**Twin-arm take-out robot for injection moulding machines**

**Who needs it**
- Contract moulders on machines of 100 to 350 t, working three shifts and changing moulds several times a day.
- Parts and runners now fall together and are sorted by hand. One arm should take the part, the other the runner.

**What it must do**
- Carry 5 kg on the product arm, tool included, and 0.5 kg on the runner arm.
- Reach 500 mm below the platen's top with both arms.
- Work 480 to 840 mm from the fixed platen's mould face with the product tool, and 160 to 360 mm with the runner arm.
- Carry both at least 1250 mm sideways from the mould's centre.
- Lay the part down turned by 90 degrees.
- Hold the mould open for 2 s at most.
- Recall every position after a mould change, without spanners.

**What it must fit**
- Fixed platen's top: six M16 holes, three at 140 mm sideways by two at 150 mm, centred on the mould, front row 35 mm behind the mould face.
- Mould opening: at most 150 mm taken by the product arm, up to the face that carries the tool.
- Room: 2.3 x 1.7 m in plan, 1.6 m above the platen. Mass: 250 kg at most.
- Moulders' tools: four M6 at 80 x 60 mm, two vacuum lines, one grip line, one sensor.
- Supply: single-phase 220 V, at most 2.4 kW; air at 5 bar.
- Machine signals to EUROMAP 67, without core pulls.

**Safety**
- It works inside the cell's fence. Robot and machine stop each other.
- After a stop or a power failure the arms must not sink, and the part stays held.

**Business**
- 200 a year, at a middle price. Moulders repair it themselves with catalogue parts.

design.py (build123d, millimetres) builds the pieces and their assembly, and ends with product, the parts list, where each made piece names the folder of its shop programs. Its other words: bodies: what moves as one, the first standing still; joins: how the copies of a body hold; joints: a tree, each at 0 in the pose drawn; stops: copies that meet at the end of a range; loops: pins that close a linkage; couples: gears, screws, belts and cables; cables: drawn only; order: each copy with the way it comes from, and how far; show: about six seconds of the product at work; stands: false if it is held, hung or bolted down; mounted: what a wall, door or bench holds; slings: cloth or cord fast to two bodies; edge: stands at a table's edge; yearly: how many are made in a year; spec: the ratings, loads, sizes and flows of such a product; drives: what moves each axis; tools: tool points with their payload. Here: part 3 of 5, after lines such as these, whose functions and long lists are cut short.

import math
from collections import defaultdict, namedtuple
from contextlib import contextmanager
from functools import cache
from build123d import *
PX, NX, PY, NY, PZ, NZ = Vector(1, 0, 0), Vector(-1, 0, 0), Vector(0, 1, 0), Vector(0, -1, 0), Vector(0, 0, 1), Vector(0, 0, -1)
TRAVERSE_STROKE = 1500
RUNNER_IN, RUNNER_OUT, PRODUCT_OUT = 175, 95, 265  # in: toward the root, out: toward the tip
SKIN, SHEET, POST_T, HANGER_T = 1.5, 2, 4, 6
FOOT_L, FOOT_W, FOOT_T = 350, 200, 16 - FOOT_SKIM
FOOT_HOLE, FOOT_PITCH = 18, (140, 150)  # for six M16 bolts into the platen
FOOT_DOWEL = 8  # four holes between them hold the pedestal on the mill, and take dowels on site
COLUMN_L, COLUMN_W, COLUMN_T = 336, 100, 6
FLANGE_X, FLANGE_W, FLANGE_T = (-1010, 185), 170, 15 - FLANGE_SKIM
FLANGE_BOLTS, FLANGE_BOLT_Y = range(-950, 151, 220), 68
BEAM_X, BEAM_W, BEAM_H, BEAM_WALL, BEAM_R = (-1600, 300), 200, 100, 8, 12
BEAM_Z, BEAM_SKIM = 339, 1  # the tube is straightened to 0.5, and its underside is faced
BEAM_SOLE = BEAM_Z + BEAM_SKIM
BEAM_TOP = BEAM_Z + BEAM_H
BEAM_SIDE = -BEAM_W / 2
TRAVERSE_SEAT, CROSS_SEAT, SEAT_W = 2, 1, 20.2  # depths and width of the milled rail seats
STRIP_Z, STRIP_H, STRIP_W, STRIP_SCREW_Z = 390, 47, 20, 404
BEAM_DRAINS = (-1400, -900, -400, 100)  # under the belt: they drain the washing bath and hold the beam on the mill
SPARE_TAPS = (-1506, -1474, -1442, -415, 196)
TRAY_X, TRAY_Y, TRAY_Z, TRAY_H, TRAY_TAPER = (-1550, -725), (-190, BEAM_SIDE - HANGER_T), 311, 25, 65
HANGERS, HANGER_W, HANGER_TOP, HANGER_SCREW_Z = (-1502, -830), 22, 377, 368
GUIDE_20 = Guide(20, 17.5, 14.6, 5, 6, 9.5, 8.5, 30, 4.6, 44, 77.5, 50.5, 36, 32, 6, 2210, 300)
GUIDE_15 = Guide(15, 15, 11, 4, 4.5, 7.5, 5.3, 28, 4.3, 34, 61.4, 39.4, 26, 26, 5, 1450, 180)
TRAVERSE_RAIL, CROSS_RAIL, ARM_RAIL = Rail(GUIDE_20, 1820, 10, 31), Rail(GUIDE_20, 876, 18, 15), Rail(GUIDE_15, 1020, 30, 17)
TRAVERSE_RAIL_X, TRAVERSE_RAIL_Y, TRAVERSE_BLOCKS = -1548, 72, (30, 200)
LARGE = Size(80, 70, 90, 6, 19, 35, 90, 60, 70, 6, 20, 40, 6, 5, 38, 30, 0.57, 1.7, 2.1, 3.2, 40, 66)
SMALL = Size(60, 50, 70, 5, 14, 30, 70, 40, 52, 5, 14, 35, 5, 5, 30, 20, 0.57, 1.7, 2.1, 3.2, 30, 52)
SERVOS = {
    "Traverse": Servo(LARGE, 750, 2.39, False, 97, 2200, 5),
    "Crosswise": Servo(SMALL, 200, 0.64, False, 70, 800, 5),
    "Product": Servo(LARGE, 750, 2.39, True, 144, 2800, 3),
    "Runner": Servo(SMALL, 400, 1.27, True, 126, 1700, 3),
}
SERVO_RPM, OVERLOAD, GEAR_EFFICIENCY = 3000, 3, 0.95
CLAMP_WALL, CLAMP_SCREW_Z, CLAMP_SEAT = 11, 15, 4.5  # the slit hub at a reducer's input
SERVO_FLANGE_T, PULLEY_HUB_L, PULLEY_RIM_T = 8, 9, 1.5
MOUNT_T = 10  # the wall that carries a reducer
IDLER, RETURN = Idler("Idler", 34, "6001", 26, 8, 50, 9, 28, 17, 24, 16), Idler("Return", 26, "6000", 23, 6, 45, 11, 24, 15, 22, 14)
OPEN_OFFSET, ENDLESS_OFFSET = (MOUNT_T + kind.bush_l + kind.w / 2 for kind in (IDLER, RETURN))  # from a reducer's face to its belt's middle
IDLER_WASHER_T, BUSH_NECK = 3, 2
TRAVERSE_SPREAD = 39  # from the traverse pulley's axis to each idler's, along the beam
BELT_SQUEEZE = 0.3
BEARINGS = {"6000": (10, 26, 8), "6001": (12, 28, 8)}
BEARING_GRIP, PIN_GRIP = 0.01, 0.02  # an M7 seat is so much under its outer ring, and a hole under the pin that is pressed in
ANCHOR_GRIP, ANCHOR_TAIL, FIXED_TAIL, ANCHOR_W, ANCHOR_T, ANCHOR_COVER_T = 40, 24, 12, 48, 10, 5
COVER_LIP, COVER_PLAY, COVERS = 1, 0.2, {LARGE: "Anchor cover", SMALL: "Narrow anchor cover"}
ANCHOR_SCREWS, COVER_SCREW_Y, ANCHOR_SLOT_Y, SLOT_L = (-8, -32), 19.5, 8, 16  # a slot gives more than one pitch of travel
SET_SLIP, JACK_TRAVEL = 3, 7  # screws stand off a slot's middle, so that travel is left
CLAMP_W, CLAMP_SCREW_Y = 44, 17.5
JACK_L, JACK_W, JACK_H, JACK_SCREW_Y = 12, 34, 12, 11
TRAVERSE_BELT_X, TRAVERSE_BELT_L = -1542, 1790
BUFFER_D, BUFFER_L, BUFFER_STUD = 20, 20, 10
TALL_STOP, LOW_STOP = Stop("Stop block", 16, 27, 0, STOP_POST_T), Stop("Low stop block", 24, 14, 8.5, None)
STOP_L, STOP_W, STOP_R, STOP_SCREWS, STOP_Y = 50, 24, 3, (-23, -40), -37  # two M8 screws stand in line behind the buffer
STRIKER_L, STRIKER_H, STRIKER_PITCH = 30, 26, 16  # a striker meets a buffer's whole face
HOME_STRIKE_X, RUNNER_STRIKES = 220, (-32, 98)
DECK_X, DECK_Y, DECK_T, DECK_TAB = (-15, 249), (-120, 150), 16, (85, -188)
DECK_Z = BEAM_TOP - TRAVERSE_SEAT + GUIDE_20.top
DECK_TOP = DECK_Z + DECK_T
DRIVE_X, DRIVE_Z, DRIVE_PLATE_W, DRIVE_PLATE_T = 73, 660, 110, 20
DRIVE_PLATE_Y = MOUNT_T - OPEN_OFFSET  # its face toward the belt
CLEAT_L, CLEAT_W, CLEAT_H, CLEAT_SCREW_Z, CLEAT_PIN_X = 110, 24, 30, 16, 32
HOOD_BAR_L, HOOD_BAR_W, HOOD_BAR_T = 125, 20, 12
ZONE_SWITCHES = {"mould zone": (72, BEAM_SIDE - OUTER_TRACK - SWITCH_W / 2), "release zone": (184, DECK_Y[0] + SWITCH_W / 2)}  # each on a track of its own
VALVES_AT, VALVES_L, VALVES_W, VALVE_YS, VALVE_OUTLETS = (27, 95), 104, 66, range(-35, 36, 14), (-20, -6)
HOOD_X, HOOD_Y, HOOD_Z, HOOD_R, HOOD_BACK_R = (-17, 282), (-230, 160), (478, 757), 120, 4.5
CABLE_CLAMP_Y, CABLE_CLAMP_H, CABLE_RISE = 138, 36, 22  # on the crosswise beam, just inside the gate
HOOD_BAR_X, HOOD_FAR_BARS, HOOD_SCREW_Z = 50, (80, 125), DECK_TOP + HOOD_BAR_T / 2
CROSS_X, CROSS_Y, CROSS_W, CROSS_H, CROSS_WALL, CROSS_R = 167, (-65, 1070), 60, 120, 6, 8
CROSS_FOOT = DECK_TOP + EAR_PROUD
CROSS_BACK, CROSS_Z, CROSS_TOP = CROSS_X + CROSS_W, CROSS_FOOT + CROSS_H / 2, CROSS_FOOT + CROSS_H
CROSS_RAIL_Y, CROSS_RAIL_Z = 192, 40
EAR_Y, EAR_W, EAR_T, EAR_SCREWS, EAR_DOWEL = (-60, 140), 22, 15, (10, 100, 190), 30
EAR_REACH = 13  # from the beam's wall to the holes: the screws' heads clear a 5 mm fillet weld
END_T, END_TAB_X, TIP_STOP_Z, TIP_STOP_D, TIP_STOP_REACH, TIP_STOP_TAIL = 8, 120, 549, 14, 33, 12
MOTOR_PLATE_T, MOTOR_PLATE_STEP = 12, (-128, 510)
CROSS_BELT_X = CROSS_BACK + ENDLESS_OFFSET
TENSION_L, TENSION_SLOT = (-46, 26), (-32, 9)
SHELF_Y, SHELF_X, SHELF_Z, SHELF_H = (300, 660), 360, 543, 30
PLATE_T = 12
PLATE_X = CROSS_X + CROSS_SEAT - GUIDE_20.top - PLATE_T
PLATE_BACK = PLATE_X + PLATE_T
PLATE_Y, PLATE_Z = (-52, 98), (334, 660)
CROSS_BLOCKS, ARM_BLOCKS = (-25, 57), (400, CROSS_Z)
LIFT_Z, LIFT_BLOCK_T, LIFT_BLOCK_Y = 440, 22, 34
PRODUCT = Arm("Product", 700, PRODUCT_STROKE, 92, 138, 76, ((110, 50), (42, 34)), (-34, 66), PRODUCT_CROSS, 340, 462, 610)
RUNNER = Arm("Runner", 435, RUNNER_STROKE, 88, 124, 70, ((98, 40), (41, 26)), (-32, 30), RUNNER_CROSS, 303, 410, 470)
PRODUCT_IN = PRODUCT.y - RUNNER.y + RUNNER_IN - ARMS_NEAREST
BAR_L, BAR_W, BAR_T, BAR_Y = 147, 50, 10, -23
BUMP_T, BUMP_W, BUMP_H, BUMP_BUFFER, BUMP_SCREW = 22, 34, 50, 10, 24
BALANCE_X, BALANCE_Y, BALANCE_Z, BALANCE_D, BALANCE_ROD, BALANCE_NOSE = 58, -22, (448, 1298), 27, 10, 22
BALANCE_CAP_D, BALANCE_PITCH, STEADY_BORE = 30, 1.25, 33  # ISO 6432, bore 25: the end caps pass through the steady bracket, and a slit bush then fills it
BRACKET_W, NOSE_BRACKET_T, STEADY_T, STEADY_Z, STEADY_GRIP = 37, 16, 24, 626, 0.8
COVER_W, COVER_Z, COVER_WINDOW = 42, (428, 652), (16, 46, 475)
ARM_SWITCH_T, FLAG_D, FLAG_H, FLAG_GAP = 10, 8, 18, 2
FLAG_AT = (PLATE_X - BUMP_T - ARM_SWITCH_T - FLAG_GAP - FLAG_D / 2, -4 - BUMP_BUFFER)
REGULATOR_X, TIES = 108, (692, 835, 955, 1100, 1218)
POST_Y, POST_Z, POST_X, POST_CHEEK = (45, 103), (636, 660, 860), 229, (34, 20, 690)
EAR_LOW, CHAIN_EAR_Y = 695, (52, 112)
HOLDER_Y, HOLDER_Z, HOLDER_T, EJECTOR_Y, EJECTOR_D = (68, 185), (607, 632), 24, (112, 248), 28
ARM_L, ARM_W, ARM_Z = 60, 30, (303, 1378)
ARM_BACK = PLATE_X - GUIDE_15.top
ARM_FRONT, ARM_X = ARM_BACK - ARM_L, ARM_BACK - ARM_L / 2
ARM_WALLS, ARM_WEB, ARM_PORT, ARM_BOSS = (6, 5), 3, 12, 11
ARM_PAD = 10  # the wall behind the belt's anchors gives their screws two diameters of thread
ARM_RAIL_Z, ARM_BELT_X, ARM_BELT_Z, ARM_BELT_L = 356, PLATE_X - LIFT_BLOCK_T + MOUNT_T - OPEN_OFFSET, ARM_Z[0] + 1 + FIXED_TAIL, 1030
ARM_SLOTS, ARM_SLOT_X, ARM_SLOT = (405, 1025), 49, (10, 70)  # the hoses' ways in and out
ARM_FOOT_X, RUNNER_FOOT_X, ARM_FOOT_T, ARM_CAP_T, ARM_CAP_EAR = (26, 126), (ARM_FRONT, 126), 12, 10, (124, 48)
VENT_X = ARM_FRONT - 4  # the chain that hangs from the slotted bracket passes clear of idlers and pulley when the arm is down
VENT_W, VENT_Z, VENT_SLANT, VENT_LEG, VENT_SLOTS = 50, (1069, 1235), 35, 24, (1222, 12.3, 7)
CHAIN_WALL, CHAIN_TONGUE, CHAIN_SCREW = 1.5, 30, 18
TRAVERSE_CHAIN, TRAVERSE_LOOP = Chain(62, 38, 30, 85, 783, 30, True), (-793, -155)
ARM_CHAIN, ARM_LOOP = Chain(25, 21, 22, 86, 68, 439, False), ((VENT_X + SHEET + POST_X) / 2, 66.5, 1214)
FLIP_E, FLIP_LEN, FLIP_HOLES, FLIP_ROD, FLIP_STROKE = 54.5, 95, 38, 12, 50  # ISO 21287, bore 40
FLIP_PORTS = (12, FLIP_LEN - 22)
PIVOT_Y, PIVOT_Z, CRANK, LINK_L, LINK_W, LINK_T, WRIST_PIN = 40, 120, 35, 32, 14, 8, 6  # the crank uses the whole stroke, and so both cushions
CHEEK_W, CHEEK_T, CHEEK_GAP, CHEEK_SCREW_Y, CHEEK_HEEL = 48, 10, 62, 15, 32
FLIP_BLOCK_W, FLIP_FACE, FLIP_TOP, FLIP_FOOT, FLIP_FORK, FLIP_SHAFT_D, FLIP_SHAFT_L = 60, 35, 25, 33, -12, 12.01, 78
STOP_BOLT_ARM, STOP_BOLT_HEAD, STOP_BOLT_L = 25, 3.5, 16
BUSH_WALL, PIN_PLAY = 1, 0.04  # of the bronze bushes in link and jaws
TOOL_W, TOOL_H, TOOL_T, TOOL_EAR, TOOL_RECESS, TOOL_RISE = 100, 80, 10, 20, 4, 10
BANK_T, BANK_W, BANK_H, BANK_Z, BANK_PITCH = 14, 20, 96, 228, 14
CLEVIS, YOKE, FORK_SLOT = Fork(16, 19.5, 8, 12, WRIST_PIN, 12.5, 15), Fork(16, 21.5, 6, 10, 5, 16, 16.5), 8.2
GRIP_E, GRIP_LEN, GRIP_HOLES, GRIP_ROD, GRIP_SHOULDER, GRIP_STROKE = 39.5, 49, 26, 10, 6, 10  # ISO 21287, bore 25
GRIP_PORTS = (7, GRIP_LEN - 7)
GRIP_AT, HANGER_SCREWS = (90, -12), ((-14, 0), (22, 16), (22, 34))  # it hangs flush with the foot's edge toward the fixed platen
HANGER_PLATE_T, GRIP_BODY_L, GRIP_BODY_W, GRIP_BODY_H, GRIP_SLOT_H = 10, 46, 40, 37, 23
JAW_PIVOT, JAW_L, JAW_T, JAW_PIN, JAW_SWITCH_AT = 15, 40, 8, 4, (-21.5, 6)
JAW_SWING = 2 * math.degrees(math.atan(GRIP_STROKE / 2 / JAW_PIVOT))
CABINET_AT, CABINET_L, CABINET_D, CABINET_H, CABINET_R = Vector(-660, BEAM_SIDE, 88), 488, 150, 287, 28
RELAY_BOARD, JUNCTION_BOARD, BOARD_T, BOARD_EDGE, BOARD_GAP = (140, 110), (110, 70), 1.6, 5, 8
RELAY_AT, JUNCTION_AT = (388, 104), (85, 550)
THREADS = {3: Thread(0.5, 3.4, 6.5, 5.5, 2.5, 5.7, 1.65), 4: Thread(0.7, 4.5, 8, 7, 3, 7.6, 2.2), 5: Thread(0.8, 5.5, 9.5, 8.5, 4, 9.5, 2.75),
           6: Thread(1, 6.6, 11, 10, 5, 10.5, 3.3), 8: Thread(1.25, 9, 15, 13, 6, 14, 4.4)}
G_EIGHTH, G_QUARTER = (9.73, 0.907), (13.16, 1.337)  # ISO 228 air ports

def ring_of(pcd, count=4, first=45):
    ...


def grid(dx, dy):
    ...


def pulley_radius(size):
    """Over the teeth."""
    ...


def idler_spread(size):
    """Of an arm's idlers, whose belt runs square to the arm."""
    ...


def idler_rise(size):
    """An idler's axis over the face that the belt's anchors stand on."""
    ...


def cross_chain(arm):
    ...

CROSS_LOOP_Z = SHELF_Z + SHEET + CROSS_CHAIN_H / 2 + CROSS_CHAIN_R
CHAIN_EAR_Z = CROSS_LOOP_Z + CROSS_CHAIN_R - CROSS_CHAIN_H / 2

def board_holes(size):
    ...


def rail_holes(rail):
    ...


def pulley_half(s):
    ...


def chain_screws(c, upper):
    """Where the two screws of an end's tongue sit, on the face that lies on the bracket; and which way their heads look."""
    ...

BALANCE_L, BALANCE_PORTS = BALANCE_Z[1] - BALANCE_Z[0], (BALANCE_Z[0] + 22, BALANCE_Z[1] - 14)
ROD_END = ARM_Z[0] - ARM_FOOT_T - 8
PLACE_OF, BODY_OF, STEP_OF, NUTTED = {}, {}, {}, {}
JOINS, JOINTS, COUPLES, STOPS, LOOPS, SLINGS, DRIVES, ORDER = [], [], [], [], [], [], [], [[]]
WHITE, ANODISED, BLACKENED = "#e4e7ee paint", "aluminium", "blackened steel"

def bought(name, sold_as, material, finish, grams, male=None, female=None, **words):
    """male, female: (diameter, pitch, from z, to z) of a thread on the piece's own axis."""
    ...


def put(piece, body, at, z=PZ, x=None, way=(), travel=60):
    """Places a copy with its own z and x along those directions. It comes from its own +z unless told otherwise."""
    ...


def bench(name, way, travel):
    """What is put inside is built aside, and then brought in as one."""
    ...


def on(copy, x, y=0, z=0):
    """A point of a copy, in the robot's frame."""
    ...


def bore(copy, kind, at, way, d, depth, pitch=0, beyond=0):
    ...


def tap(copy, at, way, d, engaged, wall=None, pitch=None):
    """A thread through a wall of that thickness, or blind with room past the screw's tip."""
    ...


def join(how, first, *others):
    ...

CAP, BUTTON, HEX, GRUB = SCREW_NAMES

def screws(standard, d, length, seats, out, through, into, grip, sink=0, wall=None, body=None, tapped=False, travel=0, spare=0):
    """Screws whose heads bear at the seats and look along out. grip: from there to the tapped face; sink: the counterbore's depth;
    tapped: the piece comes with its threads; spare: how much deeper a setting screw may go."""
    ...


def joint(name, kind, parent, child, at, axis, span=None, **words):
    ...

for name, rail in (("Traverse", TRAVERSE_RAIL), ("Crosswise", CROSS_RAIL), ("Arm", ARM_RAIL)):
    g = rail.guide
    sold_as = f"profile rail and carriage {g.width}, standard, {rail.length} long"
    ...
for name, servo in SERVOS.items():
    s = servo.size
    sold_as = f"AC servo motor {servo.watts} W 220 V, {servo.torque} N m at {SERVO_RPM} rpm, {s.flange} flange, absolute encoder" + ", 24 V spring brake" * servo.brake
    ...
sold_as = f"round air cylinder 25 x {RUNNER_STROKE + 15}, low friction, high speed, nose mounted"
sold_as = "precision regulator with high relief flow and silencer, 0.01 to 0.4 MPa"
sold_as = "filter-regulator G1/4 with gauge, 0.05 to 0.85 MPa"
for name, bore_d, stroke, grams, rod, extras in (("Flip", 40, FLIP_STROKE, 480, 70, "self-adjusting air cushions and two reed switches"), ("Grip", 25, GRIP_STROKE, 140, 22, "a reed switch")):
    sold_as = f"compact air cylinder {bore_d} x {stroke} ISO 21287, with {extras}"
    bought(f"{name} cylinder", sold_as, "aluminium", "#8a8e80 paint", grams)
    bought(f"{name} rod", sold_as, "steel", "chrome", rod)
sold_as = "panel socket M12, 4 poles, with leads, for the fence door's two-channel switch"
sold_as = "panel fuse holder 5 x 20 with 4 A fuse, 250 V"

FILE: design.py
bought("Fuse holder", sold_as, "PBT", "#b0202a plastic", 8, male=(12, 1, 0, -12))
bought("Fuse holder nut", sold_as, "PBT", "black plastic", 1, female=(12, 1, 0, 4))
bought("Rocker switch", "snap-in mains rocker switch, 2-pole, 250 V 16 A", "PA6", "black plastic", 14)
bought("Cable gland", "cable gland M20 x 1.5", "PA6", "black plastic", 10, male=(20, 1.5, 0, -10))
bought("Gland nut", "gland lock nut M20 x 1.5", "PA6", "black plastic", 2, female=(20, 1.5, 0, 5))
sold_as = "latching mushroom emergency stop for a 22 mm hole, four NC contacts, 24 V 3 A"
bought("Stop button", sold_as, "PA6", "#c0281e plastic", 35, male=(22, 1, 0, -14))
bought("Stop contacts", sold_as, "PA6", "#e0c020 plastic", 35, female=(22, 1, 0, 14))
bought("DIN rail", "top-hat rail EN 60715 35 x 7.5", "steel", "zinc steel", 60)
bought("Servo drive", "five-axis servo drive 1 x 220 V: 2 x 750 W at 4.4 A and 17 A peak, 3 x 400 W at 2.8 A and 9 A peak, with 24 V logic, quick-stop input, two-channel STO, "
       "dynamic brakes and brake outputs", "aluminium", "#3c3f45 plastic", 3400)
HOUSINGS = {  # width, height, depth, plugs, grams, what is bought
    "Motion controller": (125, 68, 36, 2, 450, "five-axis motion controller 24 V 10 W with pendant port"),
    "Line filter": (50, 56, 35, 1, 260, "mains line filter 250 V 16 A"),
    "Power supply": (97, 129, 30, 1, 340, "switch-mode power supply 220 V to 24 V 4.5 A, 108 W, in a vented case"),
    "Braking resistor": (60, 165, 30, 0, 420, "braking resistor 50 ohm 200 W with thermal cut-out"),
}
RAIL_DEVICES = {  # width, height, depth, poles, grams, what is bought
    "Circuit breaker": (36, 80, 70, 2, 220, "miniature circuit breaker, 2-pole, C16"),
    "Contactor": (45, 77, 84, 4, 350, "contactor 3-pole 18 A, 24 V coil, with mirror contact"),
    "Terminal block": (48, 46, 44, 8, 80, "row of eight rail terminals 2.5 mm2, four of them for earth"),
    "Safety relay": (22.5, 98, 120, 4, 240, "two-channel safety relay 24 V, PL e, with cross-short detection, monitored reset, two instant contacts and two delayed by 0.5 s"),
}
for name, (*_, grams, sold_as) in {**HOUSINGS, **RAIL_DEVICES}.items():
    bought(name, sold_as, "steel" if name in HOUSINGS else "PA6", ANODISED if name in HOUSINGS else "light grey plastic", grams)


def lay_rail(name, rail, body, at, z, x, into, length, wall):
    g, copy = rail.guide, put(f"{name} rail", body, at, z, x)
    screws(CAP, g.screw, length, [on(copy, along, 0, g.height - g.sink) for along in rail_holes(rail)], z, [], into, g.height - g.sink, wall=wall)
    return copy


def bolt_blocks(plate, blocks, g, out, thickness, length):
    grip = length - g.depth + 1
    for copy in blocks:
        screws(CAP, g.screw, length, [on(copy, x, y, g.top + grip) for x, y in grid(g.pitch_l, g.pitch_w)], out, [plate], copy, grip, sink=thickness - grip, tapped=True)


def buffer(host, at, out, wall=None):
    tap(host, Vector(at), -out, 6, BUFFER_STUD, wall)
    return put("Buffer", BODY_OF[host], at, out, travel=BUFFER_STUD + 2)


def stop(name, kind, host, face, up, out, way, wall):
    """A block on the host, with a buffer whose free end lies over face and looks along out; returns the buffer."""
    with bench(name, way, 60):
        copy = put(kind.name, BODY_OF[host], Vector(face) - out * BUFFER_L, up, out)
        pad = buffer(copy, on(copy, 0, 0, kind.buffer_z), out, kind.wall)
    screws(CAP, 8, 25, [on(copy, x, 0, kind.height - kind.sink) for x in STOP_SCREWS], up, [copy], host, kind.height - kind.sink, kind.sink, wall)
    return pad


def striker(plate, face, down, out, thickness, length):
    """It hangs on a plate's back, and meets its buffer at face."""
    copy, sink = put("Striker", BODY_OF[plate], face, down, out, travel=30), 6.5
    screws(CAP, 6, length, [on(copy, (side * STRIKER_PITCH - STRIKER_L) / 2, 0, sink - thickness) for side in (-1, 1)], -down, [plate], copy, thickness - sink, sink)
    return copy


def bush(piece, host, middle, way, pin, length):
    """A bronze bush, pressed into a reamed hole."""
    bore(host, "fit", middle + way * (length / 2), -way, pin + 2 * BUSH_WALL - PIN_GRIP, length)
    join("press", host, put(piece, BODY_OF[host], middle - way * (length / 2), way, travel=length + 2))


def port(piece, host, at, out, thread, x=None, depth=8):
    tap(host, Vector(at), -out, thread[0], depth, wall=depth, pitch=thread[1])
    return put(piece, BODY_OF[host], at, out, x, travel=depth + 2)


def bearing(number, at, out, still, turning, way, travel=12):
    """Its inner ring belongs to the first body, its outer to the second."""
    return put(f"Bearing {number} inner", still, at, out, way=way, travel=travel), put(f"Bearing {number} outer", turning, at, out, way=None)


def idler(name, kind, piece, host, at, out, wall):
    """A roller or return pulley on two bearings and a bush, screwed to the face at."""
    body, start, width = BODY_OF[host], Vector(at) + out * kind.bush_l, BEARINGS[kind.bearing][2]
    with bench(name, out, 45):
        wheel = put(piece, name, start + out * (kind.w / 2 if kind is RETURN else 0), out)
        _, near = bearing(kind.bearing, start, out, body, name, -out)
        put(f"{kind.name} spacer", body, start + out * width, out, travel=30)
        _, far = bearing(kind.bearing, start + out * (kind.stack - width), out, body, name, out, kind.w - kind.stack + width + 1)
        put(f"{kind.name} bush", body, at, out, way=-out, travel=30)
    join("press", wheel, near, far)
    put(f"{kind.name} washer", body, start + out * kind.stack, out, travel=10)
    screws(BUTTON, kind.screw, kind.screw_l, [start + out * (kind.stack + IDLER_WASHER_T)], out, [], host, kind.bush_l + kind.stack + IDLER_WASHER_T, wall=wall)
    joint(name, "hinge", body, name, start, out)
    return wheel


def servo_drive(axis, kind, host, face, out, plugs, key, wall=MOUNT_T, offset=OPEN_OFFSET):
    """Reducer, servo and pulley on a wall whose back lies at face; returns the pulley."""
    servo, body = SERVOS[kind], BODY_OF[host]
    s, wheel, rotor, face = servo.size, f"{axis} pulley", f"{axis} rotor", Vector(face)
    gear = put(f"{kind} reducer", body, face, out, plugs, way=-out, travel=50)
    output, hub = put(f"{kind} reducer output", wheel, face, out, key, way=None), put(f"{kind} reducer input", rotor, face, out, plugs, way=None)
    screws(CAP, s.screw, 20, [on(gear, x, y, wall) for x, y in ring_of(s.pcd)], out, [host], gear, wall)
    motor = put(f"{kind} servo", body, face - out * s.gear_l, out, plugs, way=-out, travel=s.motor_shaft_l + 5)
    shaft = put(f"{kind} servo shaft", rotor, face - out * s.gear_l, out, plugs, way=None)
    screws(CAP, s.motor_screw, 20, [on(motor, x, y, -SERVO_FLANGE_T) for x, y in ring_of(s.motor_pcd)], -out, [motor], gear, SERVO_FLANGE_T)
    seat = on(hub, s.motor_shaft / 2 + 4, CLAMP_SEAT, CLAMP_SCREW_Z - s.gear_l)
    access = out.cross(plugs)
    bore(gear, "clear", seat, access, 8, s.flange / 2)
    bore(hub, "sink", seat, access, 7.5, s.flange / 2)
    screws(CAP, 4, 12, [seat], access, [hub], hub, CLAMP_SEAT + 0.75, wall=15, travel=s.flange / 2 + 10)
    join("clamp", hub, shaft)
    pulley = put(f"Pulley {s.teeth}T", wheel, face + out * offset, out, key)
    hub_z, length = -pulley_half(s) - 3.5, 8 if s is LARGE else 6
    tap(pulley, on(pulley, s.hub / 2, 0, hub_z), -key, 5, 0, wall=s.hub / 2 - s.shaft / 2 - 2)
    screws(GRUB, 5, length, [on(pulley, s.shaft / 2 + 2.3 + length, 0, hub_z)], key, [], pulley, 0, tapped=True)
    joint(wheel, "hinge", body, wheel, face, out)
    joint(rotor, "hinge", body, rotor, face, out)
    COUPLES.append({"follows": rotor, "drive": wheel, "ratio": servo.ratio, "between": [hub, output], "unit": True})
    force = servo.torque * servo.ratio * GEAR_EFFICIENCY * 2000 * math.pi / (s.pitch * s.teeth)
    DRIVES.append({"joint": axis, "by": [motor, shaft], "rated": round(force), "peak": round(OVERLOAD * force), "speed": SERVO_RPM / 60 / servo.ratio * s.pitch * s.teeth, "brake": servo.brake})
    return pulley


def slot_screws(copy, seats, out, host, thickness, wall):
    """Two M5 screws on washers, through the slots of a piece that is set."""
    washers = [put("Washer M5", BODY_OF[host], on(copy, x, y, thickness), out, way=None if k else out, travel=5) for k, (x, y) in enumerate(seats)]
    screws(CAP, 5, 16 if wall < BEAM_WALL else 20, [on(washer, 0, 0, 1) for washer in washers], out, [], host, thickness + 1, wall=wall)


def set_anchor(host, at, out, tail, wall):
    copy = put("Belt anchor", BODY_OF[host], at, out, tail, travel=15)
    slot_screws(copy, [(ANCHOR_TAIL / 2 + SET_SLIP, y) for y in (-ANCHOR_SLOT_Y, ANCHOR_SLOT_Y)], out, host, ANCHOR_T, wall)
    return copy


def fixed_anchor(host, at, out, tail, wall):
    copy = put("Fixed anchor", BODY_OF[host], at, out, tail, travel=15)
    screws(CAP, 5, 20, [on(copy, FIXED_TAIL / 2, y, ANCHOR_T) for y in (-ANCHOR_SLOT_Y, ANCHOR_SLOT_Y)], out, [copy], host, ANCHOR_T, wall=wall)
    return copy


def jack(host, target, end, out, tail, gap, length, wall):
    """A block whose screw draws the target's end toward it."""
    copy = put("Jack block", BODY_OF[host], end + tail * gap, out, tail, travel=15)
    screws(CAP, 5, 20, [on(copy, JACK_L / 2, y, JACK_H) for y in (-JACK_SCREW_Y, JACK_SCREW_Y)], out, [copy], host, JACK_H, wall=wall)
    screws(CAP, 5, length, [on(copy, JACK_L, 0, ANCHOR_T / 2)], tail, [copy], target, JACK_L + gap, spare=min(gap, JACK_TRAVEL))


def belt_couple(axis, s, pulley, rider, belt, run):
    """The pulley turns once for as many pitches as it has teeth. run: +1 if it turns forward as the axis advances."""
    COUPLES.append({"follows": BODY_OF[pulley], "drive": axis, "between": [pulley, rider], "belt": belt, "ratio": round(run * 360 / (s.pitch * s.teeth), 4)})


def open_belt(axis, name, s, anchors, length, host, pulley, rise, along, out, run):
    """The belt lies between two anchors, and its loop runs round the idlers and the pulley."""
    start, sold_as = on(anchors[0], 0, 0, ANCHOR_T), f"timing belt HTD {s.pitch}M, {s.belt} wide, open, polyurethane with steel cords, {name.lower()} length"
    bought(f"{name} belt", sold_as, "rubber", "#d8d5cc plastic", length * s.belt * s.pitch / 1450, flexible=True)
    bought(f"{name} belt loop", sold_as, "rubber", "#d8d5cc plastic", 2 * rise * s.belt * s.pitch / 1450, flexible=True)
    belt = put(f"{name} belt", BODY_OF[anchors[0]], start, along.cross(out), along, way="threaded")
    loop = put(f"{name} belt loop", BODY_OF[host], on(pulley, 0) - out * rise, along.cross(out), along, way="threaded")
    gap = s.back - BELT_SQUEEZE
    for copy in anchors:  # four screws draw the cover down, and the belt's end is clamped in the anchor's teeth
        cover = put(COVERS[s], BODY_OF[copy], on(copy, 0, 0, ANCHOR_T + gap), out, Plane(PLACE_OF[copy]).x_dir, travel=10)
        screws(BUTTON, 4, 16, [on(cover, x, y, ANCHOR_COVER_T) for x in ANCHOR_SCREWS for y in (-COVER_SCREW_Y, COVER_SCREW_Y)], out, [cover], copy, ANCHOR_COVER_T + gap, wall=ANCHOR_T)
    belt_couple(axis, s, pulley, belt, loop, run)
    return belt


def idler_couples(axis, belt, idlers):
    """The belt's back turns the idlers."""
    COUPLES.extend({"follows": BODY_OF[wheel], "drive": axis, "between": [wheel, belt], "friction": True} for wheel in idlers)


CHAINS = {}


def cable_chain(piece, c, centre, runs, upper, first, second):
    """first, second: the bracket that takes an end, its thickness, and whether the upper run ends there. The chain counts to the first's body."""
    CHAINS[piece], length = c, c.upper + c.lower + math.pi * c.r
    bought(piece, f"cable chain {c.h} x {c.w}, R {c.r:.0f}, {length:.0f} long, with end brackets", "PA6", "black plastic", length * (c.w + c.h) / 110, flexible=True)
    copy = put(piece, BODY_OF[first[0]], centre, runs.cross(upper), runs, way="threaded")
    for host, wall, is_upper in (first, second):
        seats, inward = chain_screws(c, is_upper)
        screws(BUTTON, 4, 12 if wall > 8 else 6, [on(copy, p.X, p.Y + inward * CHAIN_WALL, p.Z) for p in seats], upper * inward, [copy], host, CHAIN_WALL, wall=wall)
    SLINGS.append([copy, BODY_OF[first[0]], BODY_OF[second[0]]])
    return copy


def end_cap(name, cap, host, at, outward, under, wall):
    """A band and two cheeks, TIG welded; two screws hold its longer leg."""
    across, body = outward.cross(PZ), BODY_OF[host]
    with bench(f"{name} cap", outward, 60):
        band = put(f"{name} cap band", body, at, across, outward)
        join("weld", band, put(f"{name} cap cheek", body, on(band, 0, 0, cap.width / 2), across, outward),
             put(f"{name} cap cheek", body, on(band, 0, 0, -cap.width / 2 - SKIN), across, outward, way=-across))
    seats = [on(band, 10 - max(cap.foot_leg, cap.top_leg), -SKIN if under else cap.height + SKIN, z) for z in (-cap.width / 4, cap.width / 4)]
    screws(BUTTON, 4, 8, seats, NZ if under else PZ, [band], host, SKIN, wall=wall)


def circuit_board(piece, size, host, at, out, x, wall):
    body, at = BODY_OF[host], Vector(at)
    feet = [Plane(at, x, out).from_local_coords(Vector(*p)) for p in board_holes(size)]
    for k, foot in enumerate(feet):
        put("Board spacer", body, foot, out, way=None if k else out, travel=12)
    put(piece, body, at + out * BOARD_GAP, out, x, travel=20)
    screws(CAP, 3, 16, [foot + out * (BOARD_GAP + BOARD_T) for foot in feet], out, [], host, BOARD_GAP + BOARD_T, wall=wall)


# The pedestal is MAG welded, stress relieved and faced; the beam is bolted on it.
foot = put("Foot plate", "frame", (0, 0, 0))
for x, y in grid(*FOOT_PITCH):
    bore(foot, "clear", (x, y, FOOT_T), NZ, FOOT_DOWEL, FOOT_T)
sides = [put("Pedestal side", "frame", (0, y, FOOT_T), NY, way=PZ) for y in (COLUMN_W / 2, COLUMN_T - COLUMN_W / 2)]
back = put("Pedestal back", "frame", (COLUMN_L / 2 - COLUMN_T, 0, FOOT_T), PX)
belly = put("Pedestal belly", "frame", (0, 0, FOOT_T), NY, way=PZ, travel=330)
flange = put("Pedestal flange", "frame", (sum(FLANGE_X) / 2, 0, BEAM_SOLE - FLANGE_T))
for plate in sides:
    join("weld", plate, foot, back, belly, flange)
join("weld", foot, back, belly)
join("weld", flange, back)
beam = put("Traverse beam", "frame", (BEAM_X[0], 0, BEAM_Z + BEAM_H / 2))

screws(HEX, 8, 20, [(x, y, BEAM_SOLE - FLANGE_T) for x in FLANGE_BOLTS for y in (-FLANGE_BOLT_Y, FLANGE_BOLT_Y)], NZ, [flange], beam, FLANGE_T, wall=BEAM_WALL - BEAM_SKIM)
for x in BEAM_DRAINS:
    bore(beam, "clear", (x, 0, BEAM_TOP), NZ, THREADS[6].clear, BEAM_WALL)
    bore(beam, "clear", (x, 0, BEAM_Z), PZ, THREADS[6].clear, BEAM_WALL)
for x in SPARE_TAPS:  # other places for the zone strips
    tap(beam, Vector(x, BEAM_SIDE, STRIP_SCREW_Z), PY, 5, 0, wall=BEAM_WALL)

# Traverse axis
blocks = []
for y in (-TRAVERSE_RAIL_Y, TRAVERSE_RAIL_Y):
    lay_rail("Traverse", TRAVERSE_RAIL, "frame", (TRAVERSE_RAIL_X, y, BEAM_TOP - TRAVERSE_SEAT), PZ, PX, beam, 16, BEAM_WALL - TRAVERSE_SEAT)
    blocks += [put("Traverse block", "carriage", (x, y, BEAM_TOP - TRAVERSE_SEAT), way=PX, travel=BEAM_X[1] + 40 - x) for x in TRAVERSE_BLOCKS]
anchors = [set_anchor(beam, (TRAVERSE_BELT_X, 0, BEAM_TOP), PZ, NX, BEAM_WALL), fixed_anchor(beam, (TRAVERSE_BELT_X + TRAVERSE_BELT_L, 0, BEAM_TOP), PZ, PX, BEAM_WALL)]
jack(beam, anchors[0], on(anchors[0], ANCHOR_TAIL), PZ, NX, 10, 30, BEAM_WALL)
joint("traverse", "slide", "frame", "carriage", (DRIVE_X, 0, DECK_Z), PX, (-TRAVERSE_STROKE, 0))
with bench("traverse drive", PZ, 60):
    motor_plate = put("Traverse motor plate", "carriage", (DRIVE_X, DRIVE_PLATE_Y, DRIVE_Z), NY)
    cleat = put("Motor cleat", "carriage", (DRIVE_X, DRIVE_PLATE_Y - DRIVE_PLATE_T, DECK_TOP), way=NY)
    screws(CAP, 6, 35, [(DRIVE_X + x, DRIVE_PLATE_Y, DECK_TOP + CLEAT_SCREW_Z) for x in (-20, 20)], PY, [motor_plate], cleat, DRIVE_PLATE_T, wall=CLEAT_W)
    for x in (-CLEAT_PIN_X, CLEAT_PIN_X):  # two dowels take the drive's thrust
        at = Vector(DRIVE_X + x, DRIVE_PLATE_Y, DECK_TOP + CLEAT_SCREW_Z)
        bore(motor_plate, "fit", at, NY, 6, DRIVE_PLATE_T)
        bore(cleat, "fit", at + NY * DRIVE_PLATE_T, NY, 6 - PIN_GRIP, CLEAT_W)
        join("press", cleat, put("Dowel", "carriage", at, NY, way=PY, travel=44))
    idlers = [idler(f"traverse idler {k + 1}", IDLER, "Idler roller", motor_plate, (DRIVE_X + side * TRAVERSE_SPREAD, DRIVE_PLATE_Y, BEAM_TOP + idler_rise(LARGE)), PY, DRIVE_PLATE_T)
              for k, side in enumerate((-1, 1))]
    pulley = servo_drive("traverse", "Traverse", motor_plate, (DRIVE_X, -OPEN_OFFSET, DRIVE_Z), PY, PX, PZ)
traverse_drive = ORDER[-1].pop()
idler_couples("traverse", open_belt("traverse", "Traverse", LARGE, anchors, TRAVERSE_BELT_L, motor_plate, pulley, DRIVE_Z - BEAM_TOP - ANCHOR_T, PX, PZ, -1), idlers)
belt_steps = ORDER[-1][-6:]
ORDER[-1][-6:] = [belt_steps[0], *belt_steps[2:]]  # the belt is anchored first; its loop is drawn up once the drive stands
with bench("carriage plate", PZ, 60):
    deck = put("Carriage plate", "carriage", (0, 0, DECK_Z))
    for x, y in ZONE_SWITCHES.values():
        switch = put("Zone switch", "carriage", (x, y, DECK_Z), way=NZ)
        screws(CAP, 3, 25, [on(switch, dx, 0, DECK_T) for dx in (-7, 7)], PZ, [deck], switch, DECK_T)
    strikers = [striker(deck, (x, STOP_Y, DECK_Z), NZ, out, DECK_T, 20) for x, out in ((DECK_X[0], NX), (HOME_STRIKE_X, PX))]
bolt_blocks(deck, blocks, GUIDE_20, PZ, DECK_T, 12)
ORDER[-1].append(traverse_drive)
screws(CAP, 6, 40, [on(cleat, x, -CLEAT_W / 2 - 1, CLEAT_H) for x in (-43, 0, 43)], PZ, [cleat], deck, CLEAT_H, wall=DECK_T)
ORDER[-1].append(belt_steps[1])
for name, kind, hammer, out, at in (("free end stop", TALL_STOP, strikers[0], PX, -TRAVERSE_STROKE), ("home stop", LOW_STOP, strikers[1], NX, 0)):
    STOPS.append({"joint": "traverse", "at": at, "between": [hammer, stop(name, kind, beam, (on(hammer, 0).X + at, STOP_Y, BEAM_TOP), PZ, out, -out, BEAM_WALL)]})

# Crosswise beam: ears and end plate are MAG welded on; it is stress relieved and straightened to 0.3 before its feet and seats are milled. Two dowels set it square.
ear_places = ((Vector(CROSS_X, EAR_Y[0], DECK_TOP), PY), (Vector(CROSS_BACK, EAR_Y[1], DECK_TOP), NY))
for at, along in ear_places:
    at = at + along * EAR_DOWEL + PZ.cross(along) * EAR_REACH
    bore(deck, "fit", at, NZ, 8 - PIN_GRIP, DECK_T)
    join("press", deck, put("Beam dowel", "carriage", at + NZ * 12, travel=14))
with bench("crosswise beam", PZ, 60):
    cross = put("Crosswise beam", "carriage", (CROSS_X + CROSS_W / 2, CROSS_Y[0], CROSS_Z), NX, PY)
    ears = [put("Beam ear", "carriage", at, PZ, along, PZ.cross(along)) for at, along in ear_places]
    end_plate = put("Beam end plate", "carriage", (CROSS_X, CROSS_Y[1] + END_T, CROSS_FOOT), NY, way=PY)
    join("weld", cross, *ears, end_plate)
for ear in ears:
    bore(ear, "fit", on(ear, EAR_DOWEL, EAR_REACH), PZ, 8, EAR_T)
    screws(CAP, 8, 30, [on(ear, x, EAR_REACH, EAR_T) for x in EAR_SCREWS], PZ, [ear], deck, EAR_T, wall=DECK_T)
cross_blocks = defaultdict(list)
for z in (CROSS_Z - CROSS_RAIL_Z, CROSS_Z + CROSS_RAIL_Z):
    lay_rail("Crosswise", CROSS_RAIL, "carriage", (CROSS_X + CROSS_SEAT, CROSS_RAIL_Y, z), NX, PY, cross, 16, CROSS_WALL - CROSS_SEAT)
    for arm in (RUNNER, PRODUCT):
        cross_blocks[arm] += [put("Crosswise block", f"{arm.name.lower()} carriage", (CROSS_X + CROSS_SEAT, arm.y + y, z), NX, PY, PY, CROSS_Y[1] + 50 - arm.y - y) for y in CROSS_BLOCKS]
# The runner's two stops stand between the rails, low enough for the product carriage to pass over.
runner_buffers = [stop(f"runner {name} stop", LOW_STOP, cross, (CROSS_X, RUNNER.y + y + at, CROSS_Z), NX, out, NX, CROSS_WALL)
                  for name, y, at, out in (("inner", RUNNER_STRIKES[0], -RUNNER_IN, PY), ("outer", RUNNER_STRIKES[1], RUNNER_OUT, NY))]
tip_at = Vector(PLATE_X + PLATE_T / 2, CROSS_Y[1], TIP_STOP_Z)
tap(end_plate, tip_at, PY, TIP_STOP_D, 0, wall=END_T, pitch=1.5)
tip_stop = put("Tip stop", "carriage", tip_at, NY, way=PY)
put("Tip stop nut", "carriage", tip_at + PY * END_T, PY, travel=20)

# Crosswise drives
cross_pulleys = {}
with bench("crosswise drives", NY, 200):
    cross_motors = put("Crosswise motor plate", "carriage", (CROSS_BACK, 0, CROSS_Z), PX)
    for arm, plugs in ((PRODUCT, NY), (RUNNER, PZ)):
        cross_pulleys[arm] = servo_drive(f"{arm.name.lower()} crosswise", "Crosswise", cross_motors, (CROSS_BACK, arm.cross.y, arm.cross.z), PX, plugs, PZ, MOTOR_PLATE_T, ENDLESS_OFFSET)
screws(CAP, 6, 20, [on(cross_motors, y, z, MOTOR_PLATE_T) for y in (-48, -6) for z in (-20, 24)], PX, [cross_motors], cross, MOTOR_PLATE_T, wall=CROSS_WALL)
shelf = put("Chain shelf", "carriage", (CROSS_BACK, SHELF_Y[0], SHELF_Z), way=PX)
screws(BUTTON, 5, 8, [on(shelf, SHEET, y, 22) for y in (25, 180, 335)], PX, [shelf], cross, SHEET, wall=CROSS_WALL)
cross_belts = {}
for arm in (RUNNER, PRODUCT):
    axis, at = f"{arm.name.lower()} crosswise", Vector(CROSS_BACK, arm.cross.y + arm.cross.span, arm.cross.z)
    tension = put("Tension plate", "carriage", at, PX, PY)
    slot_screws(tension, [(TENSION_SLOT[0], y) for y in (-TENSION_SLOT[1], TENSION_SLOT[1])], PX, cross, MOUNT_T, CROSS_WALL)
    jack(cross, tension, on(tension, TENSION_L[1]), PX, PY, 6, 25, CROSS_WALL)
    wheel = idler(f"{axis} return", RETURN, "Return pulley", tension, at + PX * MOUNT_T, PX, MOUNT_T)
    length = 2 * arm.cross.span + SMALL.pitch * SMALL.teeth
    bought(f"{arm.name} crosswise belt", f"timing belt HTD 5M, 20 wide, endless, {length} long", "rubber", "black rubber", length * 0.07, flexible=True)
    cross_belts[arm] = put(f"{arm.name} crosswise belt", "carriage", (CROSS_BELT_X, arm.cross.y, arm.cross.z), PX, PY, "wound")
    COUPLES.append({"follows": BODY_OF[wheel], "drive": BODY_OF[cross_pulleys[arm]], "between": [wheel, cross_pulleys[arm]], "belt": cross_belts[arm]})


def build_wrist(arm_foot, at):
    """The cylinder swings the tool plate through a link, between stop bolts that are set; drawn with its rod out."""
    body, top, pivot = "product arm", ARM_Z[0] - ARM_FOOT_T, at(ARM_X, PIVOT_Y, PIVOT_Z)
    throw = CRANK * math.sqrt(0.5)
    crank = pivot + Vector(0, -throw, -throw)
    pin = at(ARM_X, ARM_W / 2, crank.Z + math.sqrt(LINK_L ** 2 - (PIVOT_Y - throw - ARM_W / 2) ** 2))
    rod_end = pin + PZ * CLEVIS.pin_at
    cylinder = put("Flip cylinder", body, at(ARM_X, ARM_W / 2, top - FLIP_LEN), way=NZ)
    rod = put("Flip rod", "flip rod", rod_end, way=None)
    screws(CAP, 5, 100, [on(cylinder, x, y, 5) for x, y in grid(FLIP_HOLES, FLIP_HOLES)], NZ, [cylinder], arm_foot, FLIP_LEN - 5, 5, ARM_FOOT_T)
    for z in FLIP_PORTS:
        port("Speed controller", cylinder, on(cylinder, 0, -FLIP_E / 2, z), NY, G_EIGHTH, PX)
    tap(rod, rod_end, PZ, CLEVIS.stud, CLEVIS.stud_l)
    clevis = put("Flip clevis", "flip rod", rod_end, way=NZ, travel=15)
    with bench("flip block", NZ, 50):
        flip = put("Flip block", "tool", pivot, PX)
        bore(flip, "fit", pivot + PX * (FLIP_BLOCK_W / 2), NX, 12 - PIN_GRIP, FLIP_BLOCK_W)
        shaft = put("Flip shaft", "tool", pivot, PX, travel=80)
        join("press", flip, shaft)
        tap(flip, pivot + NZ * FLIP_FOOT, PZ, 5, 0, wall=FLIP_FOOT - FLIP_SHAFT_D / 2 + 1)
        screws(GRUB, 5, 25, [pivot + NZ * (FLIP_SHAFT_D / 2 + 25)], NZ, [], flip, 0, tapped=True, travel=30)
        with bench("flip link", NY, 30):
            link = put("Flip link", "flip link", crank, PX, (pin - crank).normalized())
            for point in (crank, pin):
                bush("Link bush", link, point, PX, WRIST_PIN, LINK_T)
        bore(flip, "fit", crank + PX * (FLIP_BLOCK_W / 2), NX, WRIST_PIN - PIN_GRIP, FLIP_BLOCK_W)
        join("press", flip, put("Crank pin", "tool", crank + NX * 20, PX, travel=55))
        for side in (PX, NX):
            put("Shim ring", "tool", pivot + side * (FLIP_BLOCK_W / 2), side, travel=12)
    bore(clevis, "fit", pin + PX * (CLEVIS.d / 2), NX, WRIST_PIN - PIN_GRIP, CLEVIS.d)
    join("press", clevis, put("Clevis pin", "flip rod", pin + NX * 8, PX, travel=20))
    bolts, cheeks = {}, []
    for side, piece in ((NX, "Left wrist cheek"), (PX, "Right wrist cheek")):
        with bench(piece.lower(), side, 30):
            cheek = put(piece, body, pivot + side * (CHEEK_GAP / 2 + CHEEK_T), -side, PZ.cross(-side))
            inner, outer = bearing("6001", pivot + side * (CHEEK_GAP / 2), side, "tool", body, -side)
            join("press", cheek, outer)
            for angle, out, beside in ((0, PY, PZ), (90, NZ, NY)):
                edge = pivot + side * (CHEEK_GAP + CHEEK_T) / 2 + out * (CHEEK_W / 2) + beside * STOP_BOLT_ARM
                tap(cheek, edge, -out, 5, STOP_BOLT_L + STOP_BOLT_HEAD + CHEEK_W / 2 - FLIP_FACE + 1.5)
                put("Lock nut", body, edge, out, travel=5)
                bolts[angle] = put("Stop bolt", body, edge + out * (FLIP_FACE - CHEEK_W / 2 - STOP_BOLT_HEAD), out, travel=STOP_BOLT_L + 2)
        join("press", shaft, inner)
        cheeks.append(cheek)
        screws(CAP, 5, 16, [on(cheek, y, ARM_Z[0] - 5.5 - PIVOT_Z, CHEEK_T / 2) for y in (-CHEEK_SCREW_Y, CHEEK_SCREW_Y)], PZ, [arm_foot], cheek, ARM_FOOT_T - 5.5, 5.5)
    tool = put("Tool plate", "tool", pivot + PY * FLIP_FACE + PZ * TOOL_RISE, PY, PX)
    screws(CAP, 6, 16, [on(tool, 0, y, TOOL_T - 6.5) for y in (-8, 8)], PY, [tool], flip, TOOL_T - 6.5, 6.5)
    for d, points in ((6, grid(80, 60)), (5, grid(56, 32) + grid(40, 44) + grid(36, 20) + [(x, 0) for x in (-32, -20, 20, 32)])):  # for the customer's tool
        for x, y in points:
            tap(tool, on(tool, x, y, TOOL_T), NY, d, 0, wall=TOOL_T)
    bank = put("Fitting bank", body, at(ARM_X + CHEEK_GAP / 2 + CHEEK_T, PIVOT_Y, BANK_Z), PX, PZ)
    screws(CAP, 4, 20, [on(bank, x, 0, BANK_T) for x in (-42, 42)], PX, [bank], cheeks[1], BANK_T, wall=CHEEK_T)
    for k in range(-2, 3):  # two spares, two vacuum lines and the tool's grip line
        middle = on(bank, k * BANK_PITCH, 0, BANK_T / 2)
        tap(bank, middle + PY * (BANK_W / 2), NY, 5, 0, wall=BANK_W)
        for side in (PY, NY):
            put("Small fitting" if k == 2 and side is NY else "Tool fitting", body, middle + side * (BANK_W / 2), side, travel=6)
    terminals = put("Tool terminals", body, at(ARM_X - CHEEK_GAP / 2 - CHEEK_T, PIVOT_Y, BANK_Z), NX, PZ)
    screws(CAP, 3, 10, [on(terminals, x, 0, 4) for x in (-24, 24)], NX, [terminals], cheeks[0], 4, wall=CHEEK_T)
    joint("flip", "hinge", body, "tool", pivot, NX, (0, 90))
    STOPS.extend({"joint": "flip", "at": angle, "between": [tool, bolt]} for angle, bolt in bolts.items())
    joint("flip rod", "slide", body, "flip rod", rod_end, PZ, (0, 2 * throw))
    joint("flip link", "hinge", "flip rod", "flip link", pin, PX)
    LOOPS.append({"between": ["flip link", "tool"], "at": list(crank), "axis": list(PX)})
    # 616 N at 0.49 MPa on the least lever, 24.7 mm, the way that lifts the tool. This keeps 5 kg, centred 50 mm off the plate, on its stop up to 21 m/s2;
    # the controller limits the arm to 15 m/s2.
    DRIVES.append({"joint": "flip", "by": [cylinder, rod], "rated": 15, "peak": 15, "speed": 225})
    return tool


def build_gripper(arm_foot, at):
    """The cylinder draws a pin up between the greased, slotted levers of two jaws; the body's bore keeps that pin in its yoke. Drawn open."""
    body, top = "runner arm", at(*GRIP_AT, ARM_Z[0] - ARM_FOOT_T)
    front = top + NZ * (HANGER_PLATE_T + GRIP_LEN)
    rod_end = front + NZ * (GRIP_SHOULDER + GRIP_STROKE)
    pin, lean = rod_end + NZ * YOKE.pin_at, math.radians(JAW_SWING)
    pivots = {side: pin + Vector(side * JAW_PIVOT, 0, GRIP_STROKE / 2) for side in (1, -1)}
    with bench("gripper", NZ, 40):
        housing = put("Gripper body", body, front + NZ * GRIP_BODY_H)
        bore(housing, "fit", front, NZ, YOKE.d + 0.1, GRIP_BODY_H)
        with bench("jaws", NZ, 50):
            yoke = put("Gripper yoke", "grip rod", rod_end, PZ, PY)
            for name, side in (("right", 1), ("left", -1)):
                with bench(f"{name} jaw", PX * side, 40):
                    jaw = put("Gripper jaw", f"{name} jaw", pivots[side], NY * side, Vector(side * math.cos(lean), 0, math.sin(lean)))
                    bush("Jaw bush", jaw, pivots[side], NY * side, JAW_PIN, JAW_T)
                    if side > 0:  # this switch sees the other jaw only when they shut on nothing; a 4 mm sprue keeps them 1.1 mm apart there
                        out = Plane(PLACE_OF[jaw]).x_dir
                        tap(jaw, on(jaw, 0, *JAW_SWITCH_AT), -out, 5, 0, wall=JAW_PIVOT, pitch=0.5)
                        put("Jaw switch", f"{name} jaw", on(jaw, 0.2 - JAW_PIVOT, *JAW_SWITCH_AT), out, PY, travel=20)
                        put("Jaw switch nut", f"{name} jaw", on(jaw, 0, *JAW_SWITCH_AT), out, PY, travel=12)
                joint(f"{name} jaw", "hinge", body, f"{name} jaw", pivots[side], PY * side, (0, JAW_SWING))
                LOOPS.append({"type": "slot", "between": [f"{name} jaw", "grip rod"], "at": list(pin), "axis": list(PY), "along": list((pin - pivots[side]).normalized())})
            bore(yoke, "fit", pin + PY * (YOKE.d / 2), NY, YOKE.pin - PIN_GRIP, YOKE.d)
            join("press", yoke, put("Yoke pin", "grip rod", pin + NY * 7, PY, travel=20))
        for pivot in pivots.values():
            bore(housing, "fit", pivot + PY * (GRIP_BODY_W / 2), NY, JAW_PIN - PIN_GRIP, GRIP_BODY_W)
            join("press", housing, put("Jaw pin", body, pivot + NY * 15, PY, travel=36))
        cylinder = put("Grip cylinder", body, front, travel=25)
        rod = put("Grip rod", "grip rod", rod_end, way=None)
        tap(rod, rod_end, PZ, YOKE.stud, YOKE.stud_l)
        hanger = put("Gripper hanger", body, top + NZ * HANGER_PLATE_T)
        screws(CAP, 4, 60, [on(hanger, x, y, HANGER_PLATE_T - 6) for x, y in grid(GRIP_HOLES, GRIP_HOLES)], PZ, [hanger, cylinder], housing, HANGER_PLATE_T - 6 + GRIP_LEN, 6)
        for z in GRIP_PORTS:
            port("Small fitting", cylinder, on(cylinder, 0, GRIP_E / 2, z), PY, (5, 0.8), depth=6)
    screws(CAP, 5, 16, [top + Vector(x, y, ARM_FOOT_T - 5.5) for x, y in HANGER_SCREWS], PZ, [arm_foot], hanger, ARM_FOOT_T - 5.5, 5.5, HANGER_PLATE_T)
    joint("grip", "slide", body, "grip rod", rod_end, PZ, (0, GRIP_STROKE))
    DRIVES.append({"joint": "grip", "by": [cylinder, rod], "rated": 202, "peak": 202, "speed": 100})  # bore 25, rod side, at 0.49 MPa: 50 N at each jaw
    return housing


def build_arm(arm):
    def at(x, y, z):
        return Vector(x, arm.y + y, z)

    name, s, over = arm.name.lower(), SERVOS[arm.name].size, arm is PRODUCT
    slider, body, sideways, lift = f"{name} carriage", f"{name} arm", f"{name} crosswise", f"{name} vertical"
    span, other = ((-PRODUCT_IN, PRODUCT_OUT), {"runner crosswise": -RUNNER_IN}) if over else ((-RUNNER_IN, RUNNER_OUT), {"product crosswise": RUNNER_OUT})
    joint(sideways, "slide", "carriage", slider, at(PLATE_BACK, 0, CROSS_Z), PY, span, after=other)
    joint(lift, "slide", slider, body, at(ARM_BACK, ARM_W / 2, CROSS_Z), PZ, (-arm.stroke, 0))
    toward = PZ if over else NZ  # from the belt's back to the bar that carries it
    belt_back = arm.cross.z + toward.Z * (pulley_radius(SMALL) + SMALL.back)

    # What is screwed from the plate's back goes on first.
    with bench(f"{name} plate", NX, 160):
        plate = put(f"{arm.name} plate", slider, at(PLATE_X, 0, CROSS_Z), PX)
        guides = [put("Arm block", slider, at(ARM_BACK, ARM_W / 2, z), PX, PZ, NX) for z in ARM_BLOCKS]
        bolt_blocks(plate, guides, GUIDE_15, PX, PLATE_T, 10)
        bar = put("Belt bar", slider, at(PLATE_BACK, BAR_Y, belt_back), toward, PX, PX)
        screws(CAP, 5, 25, [on(bar, -PLATE_T, y, BAR_T / 2) for y in (-13, 13)], NX, [plate], bar, PLATE_T)
        brackets = [put(piece, slider, at(BALANCE_X, BALANCE_Y, z), way=NX) for piece, z in (("Nose bracket", BALANCE_Z[0] - NOSE_BRACKET_T), ("Steady bracket", STEADY_Z))]
        for bracket in brackets:
            screws(CAP, 5, 25, [on(bracket, PLATE_BACK - BALANCE_X, y, 8) for y in (-9, 9)], PX, [plate], bracket, PLATE_T)
        if over:
            holder = put("Ejector holder", slider, at(PLATE_BACK, HOLDER_Y[0], HOLDER_Z[0]), way=PX)
            screws(CAP, 5, 25, [on(holder, -PLATE_T, y, 10) for y in (8, 21)], NX, [plate], holder, PLATE_T)
            ejector = put("Vacuum ejector", slider, at(PLATE_BACK + HOLDER_T / 2, EJECTOR_Y[0], HOLDER_Z[1]))
            screws(CAP, 4, 25, [on(ejector, 0, y, 5 + HOLDER_Z[0] - HOLDER_Z[1]) for y in (18, 60)], NZ, [holder], ejector, HOLDER_Z[1] - HOLDER_Z[0] - 5, 5)
            STOPS.extend([{"joint": sideways, "at": span[0], "between": [buffer(plate, at(PLATE_X + PLATE_T / 2, PLATE_Y[0], CROSS_Z), NY), "Runner plate-1"]},
                          {"joint": sideways, "at": span[1], "between": [plate, tip_stop]}])
        else:
            for y, out, end, pad in zip(RUNNER_STRIKES, (NY, PY), span, runner_buffers):
                STOPS.append({"joint": sideways, "at": end, "between": [striker(plate, at(PLATE_BACK, y, CROSS_Z), PX, out, PLATE_T, 16), pad]})
        post = put("Chain post", slider, at(PLATE_BACK, POST_Y[0], POST_Z[0]), way=PX)
        screws(CAP, 5, 12, [on(post, POST_T, y, 9) for y in (26, 44)], PX, [post], plate, POST_T, wall=PLATE_T)
    bolt_blocks(plate, cross_blocks[arm], GUIDE_20, NX, PLATE_T, 10)
    clamp = put("Belt clamp", slider, Vector(CROSS_BELT_X, arm.y + BAR_Y, belt_back) - toward * (SMALL.back + ANCHOR_T), toward, PY, [toward * -4, PX * 130])
    screws(CAP, 4, 20, [on(clamp, x, y, ANCHOR_T + SMALL.back + BAR_T) for x, y in grid(30, 2 * CLAMP_SCREW_Y)], toward, [bar], clamp, BAR_T + SMALL.back, wall=ANCHOR_T)
    belt_couple(sideways, SMALL, cross_pulleys[arm], clamp, cross_belts[arm], -toward.Z)

    # Buffers at both ends of the vertical stroke, and the arm-up switch
    bumps = []
    for y, z, x, out in ((LIFT_BLOCK_Y + BUMP_W - 1, ARM_Z[1] - arm.stroke - BUFFER_L, NY, PZ), (-4 - BUMP_W, ARM_Z[0] + BUFFER_L, PY, NZ)):
        with bench(f"{name} buffer {'below' if out is NZ else 'above'}", NX, 30):
            bump = put("Buffer block", slider, at(PLATE_X, y, z), NX, x)
            bumps.append(buffer(bump, on(bump, BUMP_W - BUMP_BUFFER, 0, BUMP_T / 2), out))
        screws(CAP, 5, 30, [on(bump, BUMP_W - BUMP_SCREW, v, BUMP_T) for v in (-24, -42)], NX, [bump], plate, BUMP_T, wall=PLATE_T)
    switch = put("Arm switch", slider, at(PLATE_X - BUMP_T, FLAG_AT[1], ARM_Z[0] + 55), NX, NY)
    screws(CAP, 3, 16, [on(switch, 0, y, ARM_SWITCH_T) for y in (0, -14)], NX, [switch], bump, ARM_SWITCH_T)

    # Vertical drive
    drive = put(f"{arm.name} drive block", slider, at(PLATE_X, arm.pulley_y, LIFT_Z), NX, NY)
    screws(CAP, 5, 30, [at(PLATE_X - LIFT_BLOCK_T, y, LIFT_Z + side * z) for y, z in arm.screws for side in (-1, 1)], NX, [drive], plate, LIFT_BLOCK_T, wall=PLATE_T)
    pulley = servo_drive(lift, arm.name, drive, at(ARM_BELT_X + OPEN_OFFSET, arm.pulley_y, LIFT_Z), NX, PY, PY)

    # The balance cylinder stands on its nose and pulls the arm up.
    cylinder = put("Balance cylinder", slider, at(BALANCE_X, BALANCE_Y, BALANCE_Z[0]), travel=380)
    put("Balance rod", body, at(BALANCE_X, BALANCE_Y, ROD_END), way=None)
    join("press", brackets[1], put("Steady bush", slider, at(BALANCE_X, BALANCE_Y, STEADY_Z), way="opened"))
    put("Nose nut", slider, at(BALANCE_X, BALANCE_Y, BALANCE_Z[0] - NOSE_BRACKET_T - 8), way=NZ, travel=150)
    put("Rod nut", body, at(BALANCE_X, BALANCE_Y, ARM_Z[0]), way=NZ, travel=30)
    port("Vent elbow", cylinder, at(BALANCE_X + BALANCE_CAP_D / 2, BALANCE_Y, BALANCE_PORTS[1]), PX, G_EIGHTH, NZ, 7)
    port("Feed elbow", cylinder, at(BALANCE_X, BALANCE_Y - BALANCE_CAP_D / 2, BALANCE_PORTS[0]), NY, G_EIGHTH, PZ, 7)
    regulator = put("Balance regulator", slider, at(REGULATOR_X, BALANCE_Y, STEADY_Z + STEADY_T), travel=20)
    screws(CAP, 3, 20, [on(regulator, x, y, 12) for x, y in ((-13, 11), (-13, -11))], PZ, [regulator], brackets[1], 12)
    port("Regulator spindle", regulator, on(regulator, 0, 0, 44), PZ, (12, 1), depth=14)

    # The arm is built on the bench and slid up into its blocks.
    with bench(f"{name} arm", NZ, 1100):
        profile = put("Arm profile", body, at(ARM_X, ARM_W / 2, ARM_Z[0]))
        for z in ARM_SLOTS:
            join("snap", profile, put("Slot grommet", body, at(ARM_SLOT_X, ARM_W, z), PY, PZ, travel=10))
        arm_foot = put("Arm foot" if over else "Runner foot", body, at(ARM_X, ARM_W / 2, ARM_Z[0] - ARM_FOOT_T), way=NZ)
        screws(CAP, 6, 20, [on(arm_foot, x, 0, 7) for x in (-ARM_PORT, ARM_PORT)], NZ, [arm_foot], profile, ARM_FOOT_T - 7, 7)
        bore(arm_foot, "clear", at(BALANCE_X, BALANCE_Y, ARM_Z[0]), NZ, 11, ARM_FOOT_T)
        # A steel flag passes beside the arm-up switch, which would not see the aluminium foot.
        port("Switch flag", arm_foot, at(*FLAG_AT, ARM_Z[0]), PZ, (5, 0.8), depth=ARM_FOOT_T)
        hand = build_wrist(arm_foot, at) if over else build_gripper(arm_foot, at)
        lay_rail("Arm", ARM_RAIL, body, at(ARM_BACK, ARM_W / 2, ARM_RAIL_Z), PX, PZ, profile, 16, ARM_WALLS[0])
        anchors = [fixed_anchor(profile, at(ARM_BELT_X, ARM_W, ARM_BELT_Z), PY, NZ, ARM_PAD)]
    put("Rod nut", body, at(BALANCE_X, BALANCE_Y, ARM_Z[0] - ARM_FOOT_T - 5), way=NZ, travel=10)
    anchors.append(set_anchor(profile, at(ARM_BELT_X, ARM_W, ARM_BELT_Z + ARM_BELT_L), PY, PZ, ARM_PAD))
    top = put("Arm cap", body, at(ARM_X, ARM_W / 2, ARM_Z[1]))
    screws(CAP, 6, 20, [on(top, x, 0, ARM_CAP_T - 6) for x in (-ARM_PORT, ARM_PORT)], PZ, [top], profile, ARM_CAP_T - 6, 6)
    screws(CAP, 5, 25, [at(ARM_BELT_X, ARM_W + ANCHOR_T / 2, ARM_Z[1] + 5)], PZ, [top], anchors[1], ARM_Z[1] + 5 - ARM_BELT_Z - ARM_BELT_L - ANCHOR_TAIL, 5, spare=JACK_TRAVEL)
    belt = open_belt(lift, f"{arm.name} vertical", s, anchors, ARM_BELT_L, drive, pulley, arm.pulley_y - ARM_W - ANCHOR_T, PZ, PY, -1)
    idlers = [idler(f"{name} idler {k + 1}", IDLER, "Idler roller", drive, at(PLATE_X - LIFT_BLOCK_T, ARM_W + idler_rise(s), LIFT_Z + side * idler_spread(s)), NX, LIFT_BLOCK_T)
              for k, side in enumerate((-1, 1))]  # they go in over the slack belt
    idler_couples(lift, belt, idlers)
    STOPS.extend([{"joint": lift, "at": -arm.stroke, "between": [top, bumps[0]]}, {"joint": lift, "at": 0, "between": [arm_foot, bumps[1]]}])

    # Chains, ties and cover
    vent = put("Slotted bracket", body, at(VENT_X, ARM_W, VENT_Z[0]), way=PY)
    screws(BUTTON, 4, 8, [on(vent, VENT_LEG - 7, SHEET, z) for z in (12, 32)], PY, [vent], profile, SHEET, wall=ARM_WALLS[1])
    ear = put(f"{arm.name} chain ear", slider, at(POST_X + POST_T, CHAIN_EAR_Y[0], CHAIN_EAR_Z), way=PX)
    screws(CAP, 4, 6, [on(ear, SHEET, y, -24) for y in (10, 30)], PX, [ear], post, SHEET, wall=POST_T)
    cable_chain("Arm chain", ARM_CHAIN, at(*ARM_LOOP), NZ, NX, (post, POST_T, False), (vent, SHEET, True))
    cable_chain(f"{arm.name} crosswise chain", cross_chain(arm), (arm.lane, arm.loop_y, CROSS_LOOP_Z), PY, PZ, (shelf, SHEET, False), (ear, SHEET, True))
    for z in TIES:
        join("tie", cylinder, put("Hose tie", slider, at(BALANCE_X, BALANCE_Y, z - 2.5), way="tied"))
    cover = put("Carriage cover", slider, at(ARM_FRONT, -COVER_W, COVER_Z[0]), way=NY, travel=45)
    for bracket, x, z in ((brackets[0], 38, 8), (brackets[1], 60, 18)):
        screws(BUTTON, 4, 8, [on(bracket, x, -BRACKET_W / 2 - SKIN, z)], NY, [cover], bracket, SKIN)
    return hand


gripper, tool_plate = build_arm(RUNNER), build_arm(PRODUCT)

# Under the hood
circuit_board("Junction board", JUNCTION_BOARD, cross, (CROSS_X, *JUNCTION_AT), NX, NY, CROSS_WALL)
valves = put("Valve manifold", "carriage", (*VALVES_AT, DECK_TOP))
screws(CAP, 4, 30, [on(valves, 0, y, 22) for y in (-47, 47)], PZ, [valves], deck, 22, wall=DECK_T)
relief = put("Cable clamp", "carriage", (CROSS_X + CROSS_W / 2, CABLE_CLAMP_Y, CROSS_TOP))
screws(BUTTON, 4, 10, [on(relief, x, -20, 3) for x in (-12, 12)], PZ, [relief], cross, 3, wall=CROSS_WALL)
hood_bars = [put("Hood bar", "carriage", (x, y, DECK_TOP), PZ, way) for x, y, way in ((HOOD_BAR_X, HOOD_Y[0] + SKIN, PY), *[(x, HOOD_Y[1] - SKIN, NY) for x in HOOD_FAR_BARS])]

for bar in hood_bars:
    screws(CAP, 5, 25, [on(bar, x, 0, HOOD_BAR_T) for x in (55, 115)], PZ, [bar], deck, HOOD_BAR_T, wall=DECK_T)

# Chain tray (its hangers are MAG welded on) and the traverse chain
with bench("chain tray", NY, 40):
    tray = put("Chain tray", "frame", (TRAY_X[0], TRAY_Y[0], TRAY_Z))
    hangers = [put("Tray hanger", "frame", (x, BEAM_SIDE, TRAY_Z + 4), NY, way=PY) for x in HANGERS]
    join("weld", tray, *hangers)
for hanger, x in zip(hangers, HANGERS):
    screws(CAP, 6, 16, [(x, TRAY_Y[1], HANGER_SCREW_Z)], NY, [hanger], beam, HANGER_T, wall=BEAM_WALL)
TRAVERSE_LOOP_Z = TRAY_Z + SHEET + TRAVERSE_CHAIN.h / 2 + TRAVERSE_CHAIN.r
cable_chain("Traverse chain", TRAVERSE_CHAIN, (*TRAVERSE_LOOP, TRAVERSE_LOOP_Z), PX, PZ, (deck, DECK_T, True), (tray, SHEET, False))


# Cabinet: the ends are TIG welded into the body.
def cabinet(x, y, z):
    return CABINET_AT + Vector(x, y, z)


SUPPLY_AT = (400, -88)  # on the floor
